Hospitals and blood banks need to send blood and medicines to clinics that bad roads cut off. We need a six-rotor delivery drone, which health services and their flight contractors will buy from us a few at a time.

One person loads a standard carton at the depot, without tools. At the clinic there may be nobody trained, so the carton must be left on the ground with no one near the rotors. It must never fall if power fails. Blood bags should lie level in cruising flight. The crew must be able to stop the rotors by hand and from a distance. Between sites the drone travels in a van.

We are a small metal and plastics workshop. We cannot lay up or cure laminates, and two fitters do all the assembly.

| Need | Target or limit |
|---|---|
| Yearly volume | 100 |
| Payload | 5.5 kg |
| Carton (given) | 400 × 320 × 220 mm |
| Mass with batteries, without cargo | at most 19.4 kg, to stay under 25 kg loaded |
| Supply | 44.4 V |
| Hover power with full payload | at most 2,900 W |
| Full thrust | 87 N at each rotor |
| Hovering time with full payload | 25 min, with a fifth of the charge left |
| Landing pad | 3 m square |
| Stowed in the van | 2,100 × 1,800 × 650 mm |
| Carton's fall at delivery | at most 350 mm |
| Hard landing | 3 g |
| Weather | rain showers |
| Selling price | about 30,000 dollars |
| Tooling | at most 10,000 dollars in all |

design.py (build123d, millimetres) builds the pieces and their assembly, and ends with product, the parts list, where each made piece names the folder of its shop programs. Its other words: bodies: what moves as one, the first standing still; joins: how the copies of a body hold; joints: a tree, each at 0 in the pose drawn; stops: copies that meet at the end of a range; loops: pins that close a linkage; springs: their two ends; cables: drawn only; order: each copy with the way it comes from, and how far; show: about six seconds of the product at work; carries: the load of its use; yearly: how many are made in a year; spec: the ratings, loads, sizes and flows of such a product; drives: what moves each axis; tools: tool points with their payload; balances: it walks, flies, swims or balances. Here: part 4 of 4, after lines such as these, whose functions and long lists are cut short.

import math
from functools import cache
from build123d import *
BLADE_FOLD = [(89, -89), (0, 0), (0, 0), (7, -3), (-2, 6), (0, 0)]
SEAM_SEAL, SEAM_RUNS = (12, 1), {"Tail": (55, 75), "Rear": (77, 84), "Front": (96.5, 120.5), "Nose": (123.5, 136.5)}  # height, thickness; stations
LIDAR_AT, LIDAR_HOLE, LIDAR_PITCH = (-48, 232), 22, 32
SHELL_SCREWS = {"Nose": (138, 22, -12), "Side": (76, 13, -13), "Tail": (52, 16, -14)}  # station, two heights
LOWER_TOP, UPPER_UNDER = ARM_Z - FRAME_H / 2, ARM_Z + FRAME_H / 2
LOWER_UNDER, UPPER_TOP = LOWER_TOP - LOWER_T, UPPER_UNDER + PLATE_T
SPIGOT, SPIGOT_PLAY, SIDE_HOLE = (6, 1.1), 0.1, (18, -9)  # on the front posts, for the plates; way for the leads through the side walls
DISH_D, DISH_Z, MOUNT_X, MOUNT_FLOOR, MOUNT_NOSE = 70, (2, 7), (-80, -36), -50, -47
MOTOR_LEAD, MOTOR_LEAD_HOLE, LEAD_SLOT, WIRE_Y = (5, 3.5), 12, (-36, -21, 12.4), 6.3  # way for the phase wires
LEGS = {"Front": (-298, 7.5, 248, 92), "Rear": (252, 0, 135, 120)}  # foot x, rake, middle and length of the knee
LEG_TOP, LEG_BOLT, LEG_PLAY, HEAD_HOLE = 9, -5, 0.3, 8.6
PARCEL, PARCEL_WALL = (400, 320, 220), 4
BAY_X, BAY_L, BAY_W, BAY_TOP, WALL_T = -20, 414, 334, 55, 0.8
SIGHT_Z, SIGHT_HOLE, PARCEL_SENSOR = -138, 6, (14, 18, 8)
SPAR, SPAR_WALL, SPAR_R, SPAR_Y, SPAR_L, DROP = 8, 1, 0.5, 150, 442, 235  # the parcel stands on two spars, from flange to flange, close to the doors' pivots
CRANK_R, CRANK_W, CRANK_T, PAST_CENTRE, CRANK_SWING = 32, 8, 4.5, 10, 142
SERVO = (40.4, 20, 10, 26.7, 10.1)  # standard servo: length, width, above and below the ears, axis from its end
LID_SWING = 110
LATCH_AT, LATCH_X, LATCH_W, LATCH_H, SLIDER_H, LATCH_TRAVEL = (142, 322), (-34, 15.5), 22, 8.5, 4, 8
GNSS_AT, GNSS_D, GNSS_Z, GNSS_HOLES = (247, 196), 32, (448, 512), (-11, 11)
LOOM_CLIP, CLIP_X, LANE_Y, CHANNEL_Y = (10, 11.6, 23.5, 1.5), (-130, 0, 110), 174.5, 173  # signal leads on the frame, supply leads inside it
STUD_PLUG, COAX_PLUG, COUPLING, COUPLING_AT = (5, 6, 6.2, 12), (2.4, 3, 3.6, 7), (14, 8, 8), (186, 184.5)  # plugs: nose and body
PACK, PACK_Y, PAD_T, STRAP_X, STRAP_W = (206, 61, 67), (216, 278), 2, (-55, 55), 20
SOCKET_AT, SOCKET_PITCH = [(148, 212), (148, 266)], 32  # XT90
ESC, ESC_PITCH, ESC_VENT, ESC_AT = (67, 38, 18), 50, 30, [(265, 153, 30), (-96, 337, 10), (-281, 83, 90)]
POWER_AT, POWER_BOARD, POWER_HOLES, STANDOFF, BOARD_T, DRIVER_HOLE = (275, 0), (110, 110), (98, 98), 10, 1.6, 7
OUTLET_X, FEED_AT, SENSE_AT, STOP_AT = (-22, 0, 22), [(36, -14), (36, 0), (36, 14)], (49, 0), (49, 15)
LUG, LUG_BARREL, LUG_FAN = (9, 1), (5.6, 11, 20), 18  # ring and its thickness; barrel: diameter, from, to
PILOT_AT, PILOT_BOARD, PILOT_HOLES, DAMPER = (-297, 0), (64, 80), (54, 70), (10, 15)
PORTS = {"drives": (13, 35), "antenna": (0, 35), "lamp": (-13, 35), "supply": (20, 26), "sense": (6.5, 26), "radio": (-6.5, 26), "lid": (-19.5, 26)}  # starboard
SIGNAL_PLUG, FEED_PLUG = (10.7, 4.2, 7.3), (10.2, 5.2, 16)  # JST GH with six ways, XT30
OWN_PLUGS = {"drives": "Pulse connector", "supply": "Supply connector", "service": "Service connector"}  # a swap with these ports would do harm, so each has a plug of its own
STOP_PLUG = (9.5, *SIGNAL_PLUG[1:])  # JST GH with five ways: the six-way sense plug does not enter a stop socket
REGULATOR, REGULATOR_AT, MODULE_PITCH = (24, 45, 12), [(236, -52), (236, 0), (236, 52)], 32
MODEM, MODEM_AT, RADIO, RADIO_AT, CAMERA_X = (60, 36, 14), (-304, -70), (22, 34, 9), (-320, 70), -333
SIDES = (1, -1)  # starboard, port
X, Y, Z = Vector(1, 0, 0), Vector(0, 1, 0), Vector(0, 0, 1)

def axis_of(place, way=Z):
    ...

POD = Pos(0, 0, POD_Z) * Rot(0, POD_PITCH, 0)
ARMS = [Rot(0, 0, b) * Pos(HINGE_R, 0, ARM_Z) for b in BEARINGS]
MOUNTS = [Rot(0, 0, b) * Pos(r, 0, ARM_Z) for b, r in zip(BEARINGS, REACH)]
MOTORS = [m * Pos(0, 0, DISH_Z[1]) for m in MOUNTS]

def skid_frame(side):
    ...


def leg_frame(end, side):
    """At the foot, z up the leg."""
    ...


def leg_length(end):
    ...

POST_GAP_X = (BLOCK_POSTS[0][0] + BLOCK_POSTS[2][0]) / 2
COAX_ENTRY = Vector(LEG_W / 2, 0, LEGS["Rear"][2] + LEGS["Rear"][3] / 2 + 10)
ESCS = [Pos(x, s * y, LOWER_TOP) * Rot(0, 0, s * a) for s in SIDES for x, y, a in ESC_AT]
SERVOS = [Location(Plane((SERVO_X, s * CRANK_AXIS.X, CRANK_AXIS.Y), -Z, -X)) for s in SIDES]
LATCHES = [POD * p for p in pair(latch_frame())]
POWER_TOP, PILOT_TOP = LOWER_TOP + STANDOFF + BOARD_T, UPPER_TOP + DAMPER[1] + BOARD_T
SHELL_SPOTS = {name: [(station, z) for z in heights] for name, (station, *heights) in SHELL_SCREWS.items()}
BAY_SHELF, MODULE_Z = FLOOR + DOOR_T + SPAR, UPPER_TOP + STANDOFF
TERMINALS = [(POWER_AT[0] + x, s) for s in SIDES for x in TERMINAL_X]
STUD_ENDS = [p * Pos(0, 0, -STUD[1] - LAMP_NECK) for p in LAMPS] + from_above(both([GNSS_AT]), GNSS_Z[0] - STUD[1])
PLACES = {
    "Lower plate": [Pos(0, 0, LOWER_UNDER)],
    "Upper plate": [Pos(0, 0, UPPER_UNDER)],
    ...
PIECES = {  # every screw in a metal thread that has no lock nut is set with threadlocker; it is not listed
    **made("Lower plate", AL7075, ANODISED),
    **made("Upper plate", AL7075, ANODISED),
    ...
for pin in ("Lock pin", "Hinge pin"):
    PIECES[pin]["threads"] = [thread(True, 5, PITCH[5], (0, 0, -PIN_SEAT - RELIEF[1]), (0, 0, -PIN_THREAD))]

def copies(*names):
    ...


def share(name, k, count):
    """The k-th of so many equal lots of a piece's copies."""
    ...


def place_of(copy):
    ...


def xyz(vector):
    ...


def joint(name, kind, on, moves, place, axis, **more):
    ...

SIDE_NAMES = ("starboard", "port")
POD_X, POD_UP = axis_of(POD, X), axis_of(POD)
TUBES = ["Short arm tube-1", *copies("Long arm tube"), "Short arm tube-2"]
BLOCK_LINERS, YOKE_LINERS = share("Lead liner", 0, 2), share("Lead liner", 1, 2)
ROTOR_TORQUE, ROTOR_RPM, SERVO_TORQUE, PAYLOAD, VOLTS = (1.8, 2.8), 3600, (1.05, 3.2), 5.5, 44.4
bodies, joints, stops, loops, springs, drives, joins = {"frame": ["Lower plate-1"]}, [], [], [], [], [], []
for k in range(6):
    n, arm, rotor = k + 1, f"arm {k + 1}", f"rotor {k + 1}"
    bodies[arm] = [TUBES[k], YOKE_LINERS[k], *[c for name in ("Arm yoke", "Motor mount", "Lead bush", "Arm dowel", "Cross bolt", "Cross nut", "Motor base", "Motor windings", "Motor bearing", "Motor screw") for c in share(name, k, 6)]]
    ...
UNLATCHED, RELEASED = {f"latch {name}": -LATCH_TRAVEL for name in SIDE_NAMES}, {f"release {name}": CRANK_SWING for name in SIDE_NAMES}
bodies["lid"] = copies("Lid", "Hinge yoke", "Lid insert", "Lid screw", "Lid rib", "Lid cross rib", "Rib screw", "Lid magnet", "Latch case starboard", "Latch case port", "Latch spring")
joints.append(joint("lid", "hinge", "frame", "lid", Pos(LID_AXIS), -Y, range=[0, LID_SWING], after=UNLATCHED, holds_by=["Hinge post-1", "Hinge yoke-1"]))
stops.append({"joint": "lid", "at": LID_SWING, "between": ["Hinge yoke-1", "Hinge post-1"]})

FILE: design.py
for i, (side, name) in enumerate(zip(SIDES, SIDE_NAMES)):
    n, latch, door, crank, link = i + 1, *[f"{part} {name}" for part in ("latch", "door", "crank", "link")]
    bodies[latch] = [f"Latch {part}-{n}" for part in ("bolt", "slider", "screw")]
    bodies[door] = [f"Door {name}-1", *[f"Door {part}-{n}" for part in ("spar", "pin", "pin washer", "pin nut")]]
    bodies[crank], bodies[link] = [f"Servo crank-{n}", f"Crank pin-{n}", f"Crank pin nut-{n}"], [f"Door link-{n}"]
    joints += [joint(latch, "slide", "lid", latch, PLACES["Latch bolt"][i], axis_of(LATCHES[i], X), range=[-LATCH_TRAVEL, 0]),
               joint(f"release {name}", "hinge", "frame", crank, PLACES["Servo"][i], -POD_X * side, range=[0, CRANK_SWING]),
               joint(link, "hinge", crank, link, PLACES["Crank pin"][i], POD_X * side),
               joint(door, "hinge", "frame", door, PLACES["Door pivot"][2 * i], POD_X * side)]
    loops.append({"between": [link, door], "at": xyz(PLACES["Door pin"][i].position), "axis": xyz(POD_X)})
    stops += [{"joint": latch, "at": at, "between": [f"Latch slider-{n}", f"Latch case {name}-1"]} for at in (-LATCH_TRAVEL, 0)]
    stops.append({"joint": f"release {name}", "at": 0, "between": [f"Servo crank-{n}", f"Servo bracket {name}-1"]})
    springs.append({"copy": f"Latch spring-{n}", "from": ["lid", xyz(PLACES["Latch spring"][i].position)], "to": [latch, xyz(PLACES["Latch bolt"][i].position)]})
    drives.append({"joint": f"release {name}", "by": [f"Servo-{n}", f"Servo crank-{n}"], "rated": SERVO_TORQUE[0], "peak": SERVO_TORQUE[1], "speed": 330})
    joins += [[f"Latch case {name}-1", "Lid-1", "glue"], [f"Keeper {name}-1", "Deck-1", "glue"], [f"Battery pad-{n}", "Lower plate-1", "glue"], [f"Whip antenna-{n}", f"Antenna knee half-{n}", "glue"]]
    joins += [[f"Door spar-{n}", f"Door {name}-1", "glue"], [f"Antenna collar-{n}", "Deck-1", "glue"], [f"Hole plug-{n}", "Belly-1", "snap"], [f"Hole plug-{n + 2}", "Deck-1", "snap"]]
    joins += [[f"{end} skid corner-{n}", f"{tube}-{n}", "glue"] for end in LEGS for tube in ("Skid", f"{end} leg")] + [[f"Leg collar {name}-1", f"Front leg-{n}", "glue"]]
    joins += [[f"{run} seam seal-{n}", "Belly-1", "glue"] for run in SEAM_RUNS] + [[f"Coax coupling-{n}", "Upper plate-1", "glue"]]
bodies["parcel"] = ["Parcel-1"]
joints.append(joint("drop", "slide", "frame", "parcel", PLACES["Parcel"][0], -POD_UP, range=[0, DROP], after=RELEASED, comes_out=True, holds_by="load"))  # it falls between the guides

HOSTS = dict(zip(copies("Insert", "Stud insert"), [f"{name} bracket {side}-1" for name in SHELL_SCREWS for _ in SHELL_SPOTS[name] for side in SIDE_NAMES] + copies("Lamp bracket", "Antenna post")))
HOSTS |= dict.fromkeys(copies("Lid insert"), "Hinge yoke-1")
joins += [[insert, host, "press"] for insert, host in HOSTS.items()]  # melted in with a hot tip
POWER_PARTS, PILOT_PARTS = copies("Drive connector", "Power terminal", "Regulator connector", "Stop connector") + copies("Signal connector")[:1], copies("Signal connector")[1:] + copies(*OWN_PLUGS.values())
joins += [[c, "Power board-1", "solder"] for c in POWER_PARTS] + [[c, "Flight controller-1", "solder"] for c in PILOT_PARTS]  # the sockets are; their plugs, drawn as one with them, pull out
joins += [[guide, wall, "glue"] for i, wall in enumerate(copies("Bay side", "Bay end")) for guide in share("Bay guide", i, 4)] + [[clip, "Upper plate-1", "glue"] for clip in copies("Loom clip")]
joins += [[strap, pack, "tie"] for i in (0, 1) for strap in share("Battery strap", i, 2) for pack in share("Battery", i, 2)]  # closed by hook and loop
SOCKETED = zip(copies("Battery plug", "Stud plug", "Whip plug"), copies("Battery socket", "Green lamp", "Red lamp", "GNSS antenna", "Whip antenna"))
joins += [[plug, socket, "press"] for plug, socket in SOCKETED]  # pushed in by hand and held by their contacts
joins += [[web, plate, "glue"] for web in copies("Bulkhead", "Well web", "Side web") for plate in copies("Lower plate", "Upper plate")]
joins += [[half, leg, "clamp"] for half, leg in zip(copies("Front knee half", "Inner knee half", "Rear knee half", "Antenna knee half"), 2 * copies("Front leg") + 2 * copies("Rear leg"))]
joins += [[tube, leg, "glue"] for leg, tube in zip(copies("Front leg", "Rear leg"), copies("Leg sleeve"))]
joins += [[rib, "Lid-1", "glue"] for rib in copies("Lid rib", "Lid cross rib")] + [["Lid cross rib-1", rib, "glue"] for rib in copies("Lid rib")]
joins += [[f"{a}-1", f"{b}-1", "glue"] for a, b in (("Lid magnet", "Hinge yoke"), ("Lid sensor", "Hinge post"), ("Lid seal", "Deck"), ("Camera window", "Belly"), ("Nose hatch seal", "Nose cover"),
                                                    ("Tail hatch seal", "Tail cover"), ("Radio receiver", "Upper plate"), ("Terminal barrier", "Power board"))] + [["Parcel sensor-1", "Bay end-2", "glue"]]


def put(names, way=Z, travel=60):
    return {"put": list(names), "from": xyz(way), "travel": travel}


def driven(names, travel, way=Z):
    """Each copy comes in along an axis of its own; those that come the same way share a step."""
    lots = {}
    for copy in names:
        lots.setdefault(tuple(xyz(axis_of(place_of(copy), way))), []).append(copy)
    return [put(lot, Vector(axis), travel) for axis, lot in lots.items()]


def group(name, steps, way=Z, travel=120):
    return [{"group": name, "steps": steps}, put([f"@{name}"], way, travel)]


def with_inserts(*names):
    steps = lambda host: [{"put": [host]}, *driven([insert for insert in HOSTS if HOSTS[insert] == host], 14)]
    return [step for host in copies(*names) for step in group(host.lower(), steps(host), travel=40)]


def arm_steps(k):
    lot, out = lambda name: share(name, k, 6), axis_of(ARMS[k], X)
    motor = [c for name in ("Motor base", "Motor windings", "Motor bearing", "Motor bell") for c in lot(name)]
    yoke = group(f"yoke {k + 1}", [{"put": lot("Arm yoke")}, put([YOKE_LINERS[k]], out)], -out)
    return [*group(f"arm {k + 1}", [{"put": lot("Motor mount")}, put(lot("Lead bush"), -out), put([TUBES[k]], -out), *yoke, put(lot("Arm dowel")), put(lot("Cross bolt")), put(lot("Cross nut"), -Z, 10),
                                     put(motor), put(lot("Motor screw"), -Z, 15)], out),
            put(lot("Hinge pin") + lot("Lock pin")), put(lot("Hinge spring"), -Z, 15), put(lot("Hinge nut"), -Z, 15)]


def block_steps(k):
    lot = lambda name: share(name, k, 6)
    return [*group(f"root block {k + 1}", [{"put": lot("Root block")}, put([BLOCK_LINERS[k]], -axis_of(ARMS[k], X), 90), put(lot("Lock nut"), -Z, 10)]), put(lot("Lower block screw"), -Z, 15)]


def latch_steps(i):
    lot, out, up = lambda name: share(name, i, 2), axis_of(LATCHES[i], X), axis_of(LATCHES[i])
    return group(f"latch {SIDE_NAMES[i]}", [{"put": [f"Latch case {SIDE_NAMES[i]}-1"]}, put(lot("Latch spring"), out), put(lot("Latch bolt"), out), put(lot("Latch slider"), up), put(lot("Latch screw"), up)], up, 30)


def servo_steps(i):
    lot = lambda name: share(name, i, 2)
    return group(f"door drive {SIDE_NAMES[i]}", [{"put": [f"Servo bracket {SIDE_NAMES[i]}-1"]}, put(lot("Servo") + lot("Servo crank"), -POD_X),
                                                 *[put(lot(name), -POD_X, 40) for name in ("Servo washer", "Servo screw", "Door link", "Crank pin")], put(lot("Crank pin nut"), POD_X, 10)], POD_X, 30)


def skid_steps(i):
    lot, up, front = lambda name: share(name, i, 2), axis_of(skid_frame(SIDES[i])), axis_of(leg_frame("Front", SIDES[i]))
    return group(f"skid frame {SIDE_NAMES[i]}", [{"put": lot("Skid")}, put(lot("Front skid corner"), -X), put(lot("Rear skid corner"), X), *driven(lot("Front leg") + lot("Rear leg"), 40),
                                                 put([f"Leg collar {SIDE_NAMES[i]}-1", f"Leg sleeve-{i + 1}"], front, 100), put([f"Leg sleeve-{i + 3}"], up, 30)], -up, 180)


order = [  # the frame is built in a fixture that turns over, and each lot is screwed on as it is put
    {"put": ["Lower plate-1"]},
    *[step for k in range(6) for step in block_steps(k)],
    put(copies("Leg fork")), put(copies("Lower fork screw"), -Z, 15),
    put(copies("Spacer", "Bay hanger")), put(copies("Lower spacer screw"), -Z, 15),
    put(copies("Speed controller", "Lower standoff", "Camera", "Battery pad")), put(copies("Lower unit screw"), -Z, 15),
    *with_inserts("Side bracket starboard", "Side bracket port", "Tail bracket starboard", "Tail bracket port"), put(copies("Lower foot screw"), -Z, 15),
    put(copies("Bulkhead", "Well web", "Side web")),
    *group("upper plate", [
        {"put": ["Upper plate-1"]},
        put(copies("Hinge post", "Damper", "Upper standoff", "Loom clip", "Coax coupling", "Radio receiver")),
        *with_inserts("Nose bracket starboard", "Nose bracket port", "Lamp bracket", "Antenna post"),
        put(copies("Upper foot screw", "Upper unit screw", "Battery socket"), -Z, 30),
        put(copies("Socket screw")), put(["Lid sensor-1"], -Y, 10)]),
    put(copies("Upper block screw", "Upper fork screw", "Upper spacer screw"), Z, 15),
    *group("flight controller", [{"put": ["Flight controller-1"]}, put(PILOT_PARTS)]), put(copies("Flight controller screw")),
    {"group": "power board", "steps": [{"put": ["Power board-1"]}, put(POWER_PARTS + ["Terminal barrier-1"])]}, {"put": ["@power board"], "path": [[0, 0, 3], [140, 0, 0]]},
    put(copies("Power board screw")), *[{"put": [lug], "path": [[0, 0, 7], [0, 26 * s, 0], [140, 0, 0]]} for lug, (_, s) in zip(copies("Cable lug"), TERMINALS * 2)], put(copies("Terminal screw")),
    put(copies("Avionics regulator", "Servo regulator", "Modem")), put(copies("Module screw"), Z, 30),
    *group("bay", [
        {"put": ["Bay end-1"]},
        put(share("Corner block", 0, 2), POD_X), *servo_steps(0), *servo_steps(1), put(share("End wall screw", 0, 2) + copies("Servo foot screw"), -POD_X, 15),
        put(["Bay side-1"], Y), put(["Bay side-2"], -Y), put(share("Corner block", 1, 2), -POD_X), *driven(copies("Side wall screw"), 15),
        put(["Bay end-2"], POD_X), put(share("End wall screw", 1, 2), POD_X, 15), *driven(copies("Bay guide", "Parcel sensor"), 10)], -POD_UP, 300),
    *driven(copies("Hanger screw"), 15),
    *[step for i, name in enumerate(SIDE_NAMES) for step in group(f"door {name}", [{"put": [f"Door {name}-1"]}, put(share("Door spar", i, 2), POD_UP)], -POD_UP, 60)],
    *driven(copies("Door pivot"), 15), put(copies("Door pin washer"), -POD_UP, 15), *driven(copies("Door pin", "Door pin nut"), 12),
    {"group": "belly", "steps": [{"put": ["Belly-1"]}, put(["Range sensor-1", *copies(*[f"{run} seam seal" for run in SEAM_RUNS])], POD_UP, 20), *driven(copies("Range sensor screw", "Camera window"), 12)]},
    {"put": ["@belly"], "path": [[-1.8, 0, -14], [0, 0, -286]]},
    *[step for i in (0, 1) for step in skid_steps(i)], *driven(copies("Leg bolt"), 200),
    *group("hinge yoke", [{"put": ["Hinge yoke-1"]}, put(["Lid magnet-1"], -Y, 10), *driven(copies("Lid insert"), 10)], X, 30),
    *[step for name, travel in (("Lid washer", 15), ("Lid bolt", 40), ("Disc spring", 15), ("Lid nut", 15)) for step in driven(copies(name), travel)],
    {"group": "deck", "steps": [{"put": ["Deck-1"]}, *driven(copies("Antenna collar"), 10)]},
    {"put": ["@deck"], "path": [[1.5, 0, 20], [0, 0, 230]]}, *driven(copies("Shell screw", "Cover washer"), 12),
    *group("nose cover", [{"put": ["Nose cover-1"]}, put(["Nose hatch seal-1"], POD_X, 20)], -POD_X, 60),
    *group("tail cover", [{"put": ["Tail cover-1"]}, put(["Tail hatch seal-1"], -POD_X, 20), *driven(copies("Stop button", "Stop button nut"), 30)], POD_X, 60),
    *driven(copies("Cover screw", "Hole plug", "Grommet", "Green lamp", "Red lamp", "GNSS antenna"), 20),
    # lamps and antennas are plugged in from inside, once they are screwed home
    *driven(share("Stud plug", 0, 2), 30, -Z), *[{"put": [plug], "path": [[0, 0, -9], [0, -20 * s, 0], [-100, 0, 0], [0, 0, 200]]} for plug, s in zip(share("Stud plug", 1, 2), SIDES)],
    *driven(copies("Front knee half", "Rear knee half"), 20, Y), *driven(copies("Inner knee half", "Antenna knee half"), 20, Y),
    *driven(copies("Knee screw", "Whip antenna"), 20), *driven(copies("Whip plug"), 12, -Z),
    *[step for k in range(6) for step in arm_steps(k)],

    # motors are run and their direction checked before the propellers go on
    *[put(copies(*names)) for names in (["Prop hub"], ["Lower blade washer"], ["Blade anticlockwise", "Blade clockwise"], ["Upper blade washer"], ["Wave washer"], ["Hub cap"], ["Hub screw", "Blade pivot"])],
    put(copies("Battery"), Z, 200), {"put": copies("Battery strap"), "in_place": "threaded"}, put(copies("Battery plug"), Z, 15), put(["Parcel-1"], POD_UP, 320),
    *[step for i, side in enumerate(SIDES) for step in (put(share("Lid rib", i, 2), -Y * side, 15), put(share("Rib screw", i, 2), -Y * side, 15))], *driven(copies("Lid cross rib"), 8),
    put(["Lid seal-1"], POD_UP), put(["Lid-1"], POD_UP), *driven(copies("Lid screw"), 10), *[step for i in (0, 1) for step in latch_steps(i)],
    *[put([f"Keeper {name}-1"], axis_of(place, X), 20) for name, place in zip(SIDE_NAMES, LATCHES)],
]

# Supply rails
#   44.4 V, 58 A in hover and 160 A at the peak: four packs, each with its 80 A fuse, by a 10 AWG pair through its own plug to the power board; each 85 A terminal takes two packs
#   44.4 V for the drives: behind the power board's four switching transistors, in six branches with a 40 A fuse each
#   5.3 V 5 A, twice: the avionics regulators, fed from the power board, to the flight controller's two supply ports; its ports for outside units are fused
#   7.4 V 10 A: the servo regulator, fed from the power board, to both door servos and the modem
# Consumers:
#   each motor, 27 A at the peak: three 14 AWG silicone phase wires through its arm from its own 60 A speed controller, which senses the rotor in the windings;
#     the controller has a 14 AWG pair from the power board and an isolated signal lead from a drives port
#   each door servo, 4 A at stall, with its own potentiometer: a lead from the servo regulator and a signal lead from a drives port
#   antennas, lamps, range sensor, lid and parcel sensors, radio receiver, modem, and the power board's sensors: a lead each to a port of the flight controller
#   camera and whip antennas: to the modem
#   stop button: each break contact by a lead and plug of its own to the power board. Pressed, it switches off the drives' supply, and its ring goes dark; one broken lead does not
#   stop from afar, while the rotors turn: the radio receiver's two switched outputs reach the same switch by the sense lead, without the processor
# Signal leads have up to six cores and are drawn as pairs; phase wires are drawn without their bullet plugs and their braided sleeve at the fold
BEND, DRIVE_WIRE, LOOM, FINE_LOOM = 3.5, 3.5, Vector(1.8, 0, 1.8), Vector(0.45, 0.45, 0.45)
RED, BLUE, BLACK_WIRE = "red rubber", "blue rubber", "black rubber"


def cable(d, finish, route, shift=Vector(), leaves=(math.inf, "")):
    """Straight runs between corners that are rounded to BEND diameters; from one corner on it may lie in a moving body."""
    points = [Vector(p) + shift for p in route]
    ways = [(b - a).normalized() for a, b in zip(points, points[1:])]
    through = [(0, points[0], ways[0])]
    for i, (corner, before, after) in enumerate(zip(points[1:], ways, ways[1:]), 1):
        reach = BEND * max(d, 2) * math.tan(math.radians(before.get_angle(after)) / 2)
        through += [(i, corner - before * reach, before), (i, corner + after * reach, after)]
    through.append((len(ways), points[-1], ways[-1]))
    return {"d": d, "finish": finish, "through": [[leaves[1] if i >= leaves[0] else "frame", xyz(p), xyz(way)] for i, p, way in through]}


def within(place, *points):
    return [(place * Pos(*p)).position for p in points]


def sided(side, *points):
    return [Vector(p.X, side * p.Y, p.Z) for p in map(Vector, points)]


def twin(d, route, apart):
    return [cable(d, RED, route, apart), cable(d, BLACK_WIRE, route, -apart)]


def from_port(name, rise=18, aside=0):
    x, y = PORTS[name]
    return [(PILOT_AT[0] + x + aside, y, PILOT_TOP + SIGNAL_PLUG[2] + z) for z in (0, rise)]


def lane(z, to):
    return [(-268, LANE_Y, z), (to, LANE_Y, z)]


def phase_wires(k, esc):
    """From the speed controller, round a loop of slack in the root block, and along the tube."""
    entry = {0: [], 1: [(POST_GAP_X, 46, SIDE_HOLE[1]), (POST_GAP_X, 8, -12)], 2: [(-94, 0, -14)]}[min(k, 5 - k)]
    entry = [(x, y if k < 3 else -y, z) for x, y, z in entry]
    loop = [(-29, 4, -14), (-29, -25, -8), (-62, -25, -1), (-62, 2, 4), (-2, 0, 0), (20, WIRE_Y, MOTOR_LEAD[1])]
    end = [(LEAD_SLOT[0] - 1, WIRE_Y, MOTOR_LEAD[1]), (LEAD_SLOT[0] + 8, WIRE_Y, DISH_Z[1] - 0.6)]
    route = within(esc, (ESC[0] / 2, 0, ESC[2] / 2)) + within(ARMS[k], *entry, *loop) + within(MOUNTS[k], *end)
    apart = DRIVE_WIRE / math.sqrt(3)
    return [cable(DRIVE_WIRE, finish, route, axis_of(ARMS[k] * Rot(120 * i, 0, 0)) * apart, (len(route) - 4, f"arm {k + 1}")) for i, finish in enumerate((RED, BLUE, BLACK_WIRE))]


cables = [wire for k, esc in enumerate(ESCS[:3] + ESCS[:2:-1]) for wire in phase_wires(k, esc)]
PACK_TOP, OUTLET_Z, ESC_TOP = LOWER_TOP + PAD_T + PACK[2], POWER_TOP + 4.1, LOWER_TOP + ESC[2]
for i, side in enumerate(SIDES):
    for k, (pack_y, (x, y)) in enumerate(zip(PACK_Y, SOCKET_AT)):
        cables += twin(5, sided(side, (92, pack_y, PACK_TOP), (92, pack_y, 480), (x, y, 480), (x, y, UPPER_TOP + 26)), Y * 5.5)
        for j, (finish, pole) in enumerate(((RED, 5.5 * side), (BLACK_WIRE, -5.5 * side))):
            near, lug = within(PLACES["Cable lug"][4 * k + 2 * i + j], *[(0, LUG_BARREL[2] + more, LUG_BARREL[0] / 2) for more in (12, 0)])
            way = [(x, y + pole, UPPER_TOP - 16), (x, y + pole, 369), (232 + 6 * k - 12 * j, 198, 401), (near.X, 130, 401)]
            cables.append(cable(5, finish, [*sided(side, *way), near, lug]))
    channel = lambda z: [(128, CHANNEL_Y, z), (146, 187, z), (217, 187, z)]  # in and out by two of the side web's holes
    feeds = [[*within(ESCS[0], (-ESC[0] / 2 - 14, 0, 11)), (224, 96, 379)],
             [*within(ESCS[1], (-ESC[0] / 2 - 18, 0, 9)), (-145, CHANNEL_Y, 382), *channel(382), (217, 103, 382)],
             [*within(ESCS[2], (-ESC[0] / 2 - 20, 0, 9), (-ESC[0] / 2 - 20, -6, 38)), (-270, 187, 401), (-154, 187, 394), (-136, CHANNEL_Y, 394), *channel(394), (217, 110, 390)]]
    for esc, feed, outlet in zip(ESCS, feeds, OUTLET_X):
        x = POWER_AT[0] + outlet
        cables += twin(DRIVE_WIRE, sided(side, *within(esc, (-ESC[0] / 2, 0, ESC[2] / 2)), *feed, (x, feed[-1][1], OUTLET_Z), (x, POWER_BOARD[1] / 2 + 16, OUTLET_Z)), LOOM)
    servo = lambda y: within(POD * SERVOS[0], (32, y, -SERVO[3] - 22), (32, y, 4 - SERVO[3]), (SERVO[4], y, 4 - SERVO[3]))
    leg, (gx, gy), top = leg_frame("Rear", side), GNSS_AT, leg_length("Rear") + LEG_TOP + 5
    modem = Vector(MODEM_AT[0] + MODEM[0] / 2, MODEM_AT[1] + side * 8, MODULE_Z + 6)
    routes = [
        [*from_port("drives", aside=-3.6), (-283, 108, 446), (-283, 108, ESC_TOP)],
        [*from_port("drives", aside=-1.2), (-262, 160, 436), (-150, 300, 422), (-88, 339, 422), (-88, 339, ESC_TOP)],
        [*from_port("drives", aside=1.2), *lane(423, 242), (242, 140, 423), (242, 140, ESC_TOP)],
        [*from_port("drives", aside=3.6), *lane(426, 261), (261, 88, 426), (261, 88, 300), *servo(1.4)],
        [*from_port("antenna"), *lane(418.5, gx), (gx, gy, 418.5), *within(STUD_ENDS[2], (0, 0, -STUD_PLUG[3]))],
        [*from_port("lamp"), (-262, 180, 442), *within(STUD_ENDS[0], (0, 0, -48), (0, 0, -STUD_PLUG[3]))],
        [*from_port("supply", 23), *lane(429, 230), (230, REGULATOR_AT[2][1] + REGULATOR[1] / 2, 429)],
        [(REGULATOR_AT[1][0] + REGULATOR[0] / 2, 15, 426), (262, 15, 426), (283, 88, 426), (283, 88, 300), *servo(-1.4)],
        [*within(PLACES["Stop button"][0], (4, 0, -22), (4, 0, -34)), (346, 50, 380), (346, STOP_AT[1], 400), *within(PLACES["Stop connector"][0], (0, 0, 23), (0, 0, STOP_PLUG[2]))]]
    cables += [wire for route in routes for wire in twin(1.2, sided(side, *route), FINE_LOOM)]
    (cx, cy), coax_z = COUPLING_AT, UPPER_TOP + 3.3
    cables.append(cable(2, BLACK_WIRE, [modem, modem + X * 14, *sided(side, (-260, LANE_Y, coax_z), (135, LANE_Y, coax_z), (155, cy, coax_z), (cx - COUPLING[0] / 2, cy, coax_z))]))
    cables.append(cable(2, BLACK_WIRE, [*sided(side, (cx + COUPLING[0] / 2, cy, coax_z), (203, cy, coax_z), (198, 205, 418), (190, 226, 404)), *within(leg, (-45, 0, top), (10, 0, top),
                        (10, 0, COAX_ENTRY.Z), (50, 0, COAX_ENTRY.Z), (50, -side * 17, 55)), *within(PLACES["Whip antenna"][i], (0, 0, -28), (0, 0, -COAX_PLUG[3]))]))
for plug, (x, y) in zip(PLACES["Regulator connector"], REGULATOR_AT):
    cables += twin(2, [*within(plug, (0, 0, FEED_PLUG[2]), (0, 0, 54)), (270, y, 430), (x + REGULATOR[0] / 2, y, 430)], Vector(0, 1.2, 1.2))
sensor = PLACES["Lid sensor"][0]
cables += [wire for route in (
    [*from_port("sense", 23), *lane(432, 280), (299, 7, 432), (299, 7, 403), *within(PLACES["Signal connector"][0], (0, 0, 26), (0, 0, SIGNAL_PLUG[2]))],
    [*from_port("radio", 23), (*RADIO_AT, 459), (*RADIO_AT, UPPER_TOP + RADIO[2])],
    [*from_port("lid", 34, 2), (-240, 10, 470), *within(PLACES["Parcel sensor"][0], (0, -120, 4), (0, -PARCEL_SENSOR[1] / 2, 4))],
    [(REGULATOR_AT[1][0] - REGULATOR[0] / 2, -10, 426), (213, -10, 426), *sided(-1, *lane(432, 213)[::-1]), (-290, -110, 430), (-290, MODEM_AT[1] - MODEM[1] / 2, 428)],
    [*from_port("lid", 58), *within(sensor, (0, 0, 30), (0, 0, 5))],
    [*sided(-1, *from_port("sense", 23)), (-255, 0, 462), (-262, 190, 432), (-165, LIDAR_AT[1], 424), *within(PLACES["Range sensor"][0], (-92, 0, 7), (-21, 0, 7))],
    [*sided(-1, *from_port("radio", 23)), (-304, -66, 459), (-304, -66, MODULE_Z + MODEM[2])],
    [(CAMERA_X + 13, 0, 390), (PILOT_AT[0], 0, 390), (PILOT_AT[0], 0, 424.6), (PILOT_AT[0], MODEM_AT[1] + MODEM[1] / 2, 424.6)]) for wire in twin(1.2, route, FINE_LOOM)]

SPIN = {f"rotor {k + 1}": 1440 * SIDES[k % 2] for k in range(6)}
SPREAD = {f"blade {k + 1}{letter}": -fold for k, folds in enumerate(BLADE_FOLD) for letter, fold in zip("ab", folds) if fold}
show = [
    {"move": UNLATCHED, "seconds": 0.3},
    {"move": {"lid": LID_SWING, **SPREAD}, "seconds": 0.9},
    {"move": {"lid": 0}, "seconds": 0.7},
    {"move": dict.fromkeys(UNLATCHED, 0), "seconds": 0.2},
    {"light": True, "move": SPIN, "seconds": 2.4, "steady": True},
    {"move": RELEASED, "seconds": 0.8},
    {"move": {"drop": DROP}, "seconds": 0.8},
]

product = {
    "name": "Six-rotor medical delivery drone",
    "yearly": 100,
    "balances": True,
    "pieces": PIECES,
    "bodies": bodies,
    "joins": joins,
    "joints": joints,
    "stops": stops,
    "loops": loops,
    "springs": springs,
    "drives": drives,
    "tools": [{"on": "Parcel-1", "at": xyz((POD * Pos(BAY_X, 0, BAY_SHELF + PARCEL[2] / 2)).position), "payload_kg": PAYLOAD}],
    "carries": [{"on": copies("Door spar"), "newtons": round(PAYLOAD * 9.81)}],
    "cables": cables,
    "order": order,
    "show": show,
    "spec": {"size": [None, 2500, 600], "grams": 19400, "volts": VOLTS, "watts": 2900, "loads": [{"on": "Motor mount-2", "newtons": 87, "way": [0, 0, 1], "at": xyz(MOTORS[1].position)}]},
}
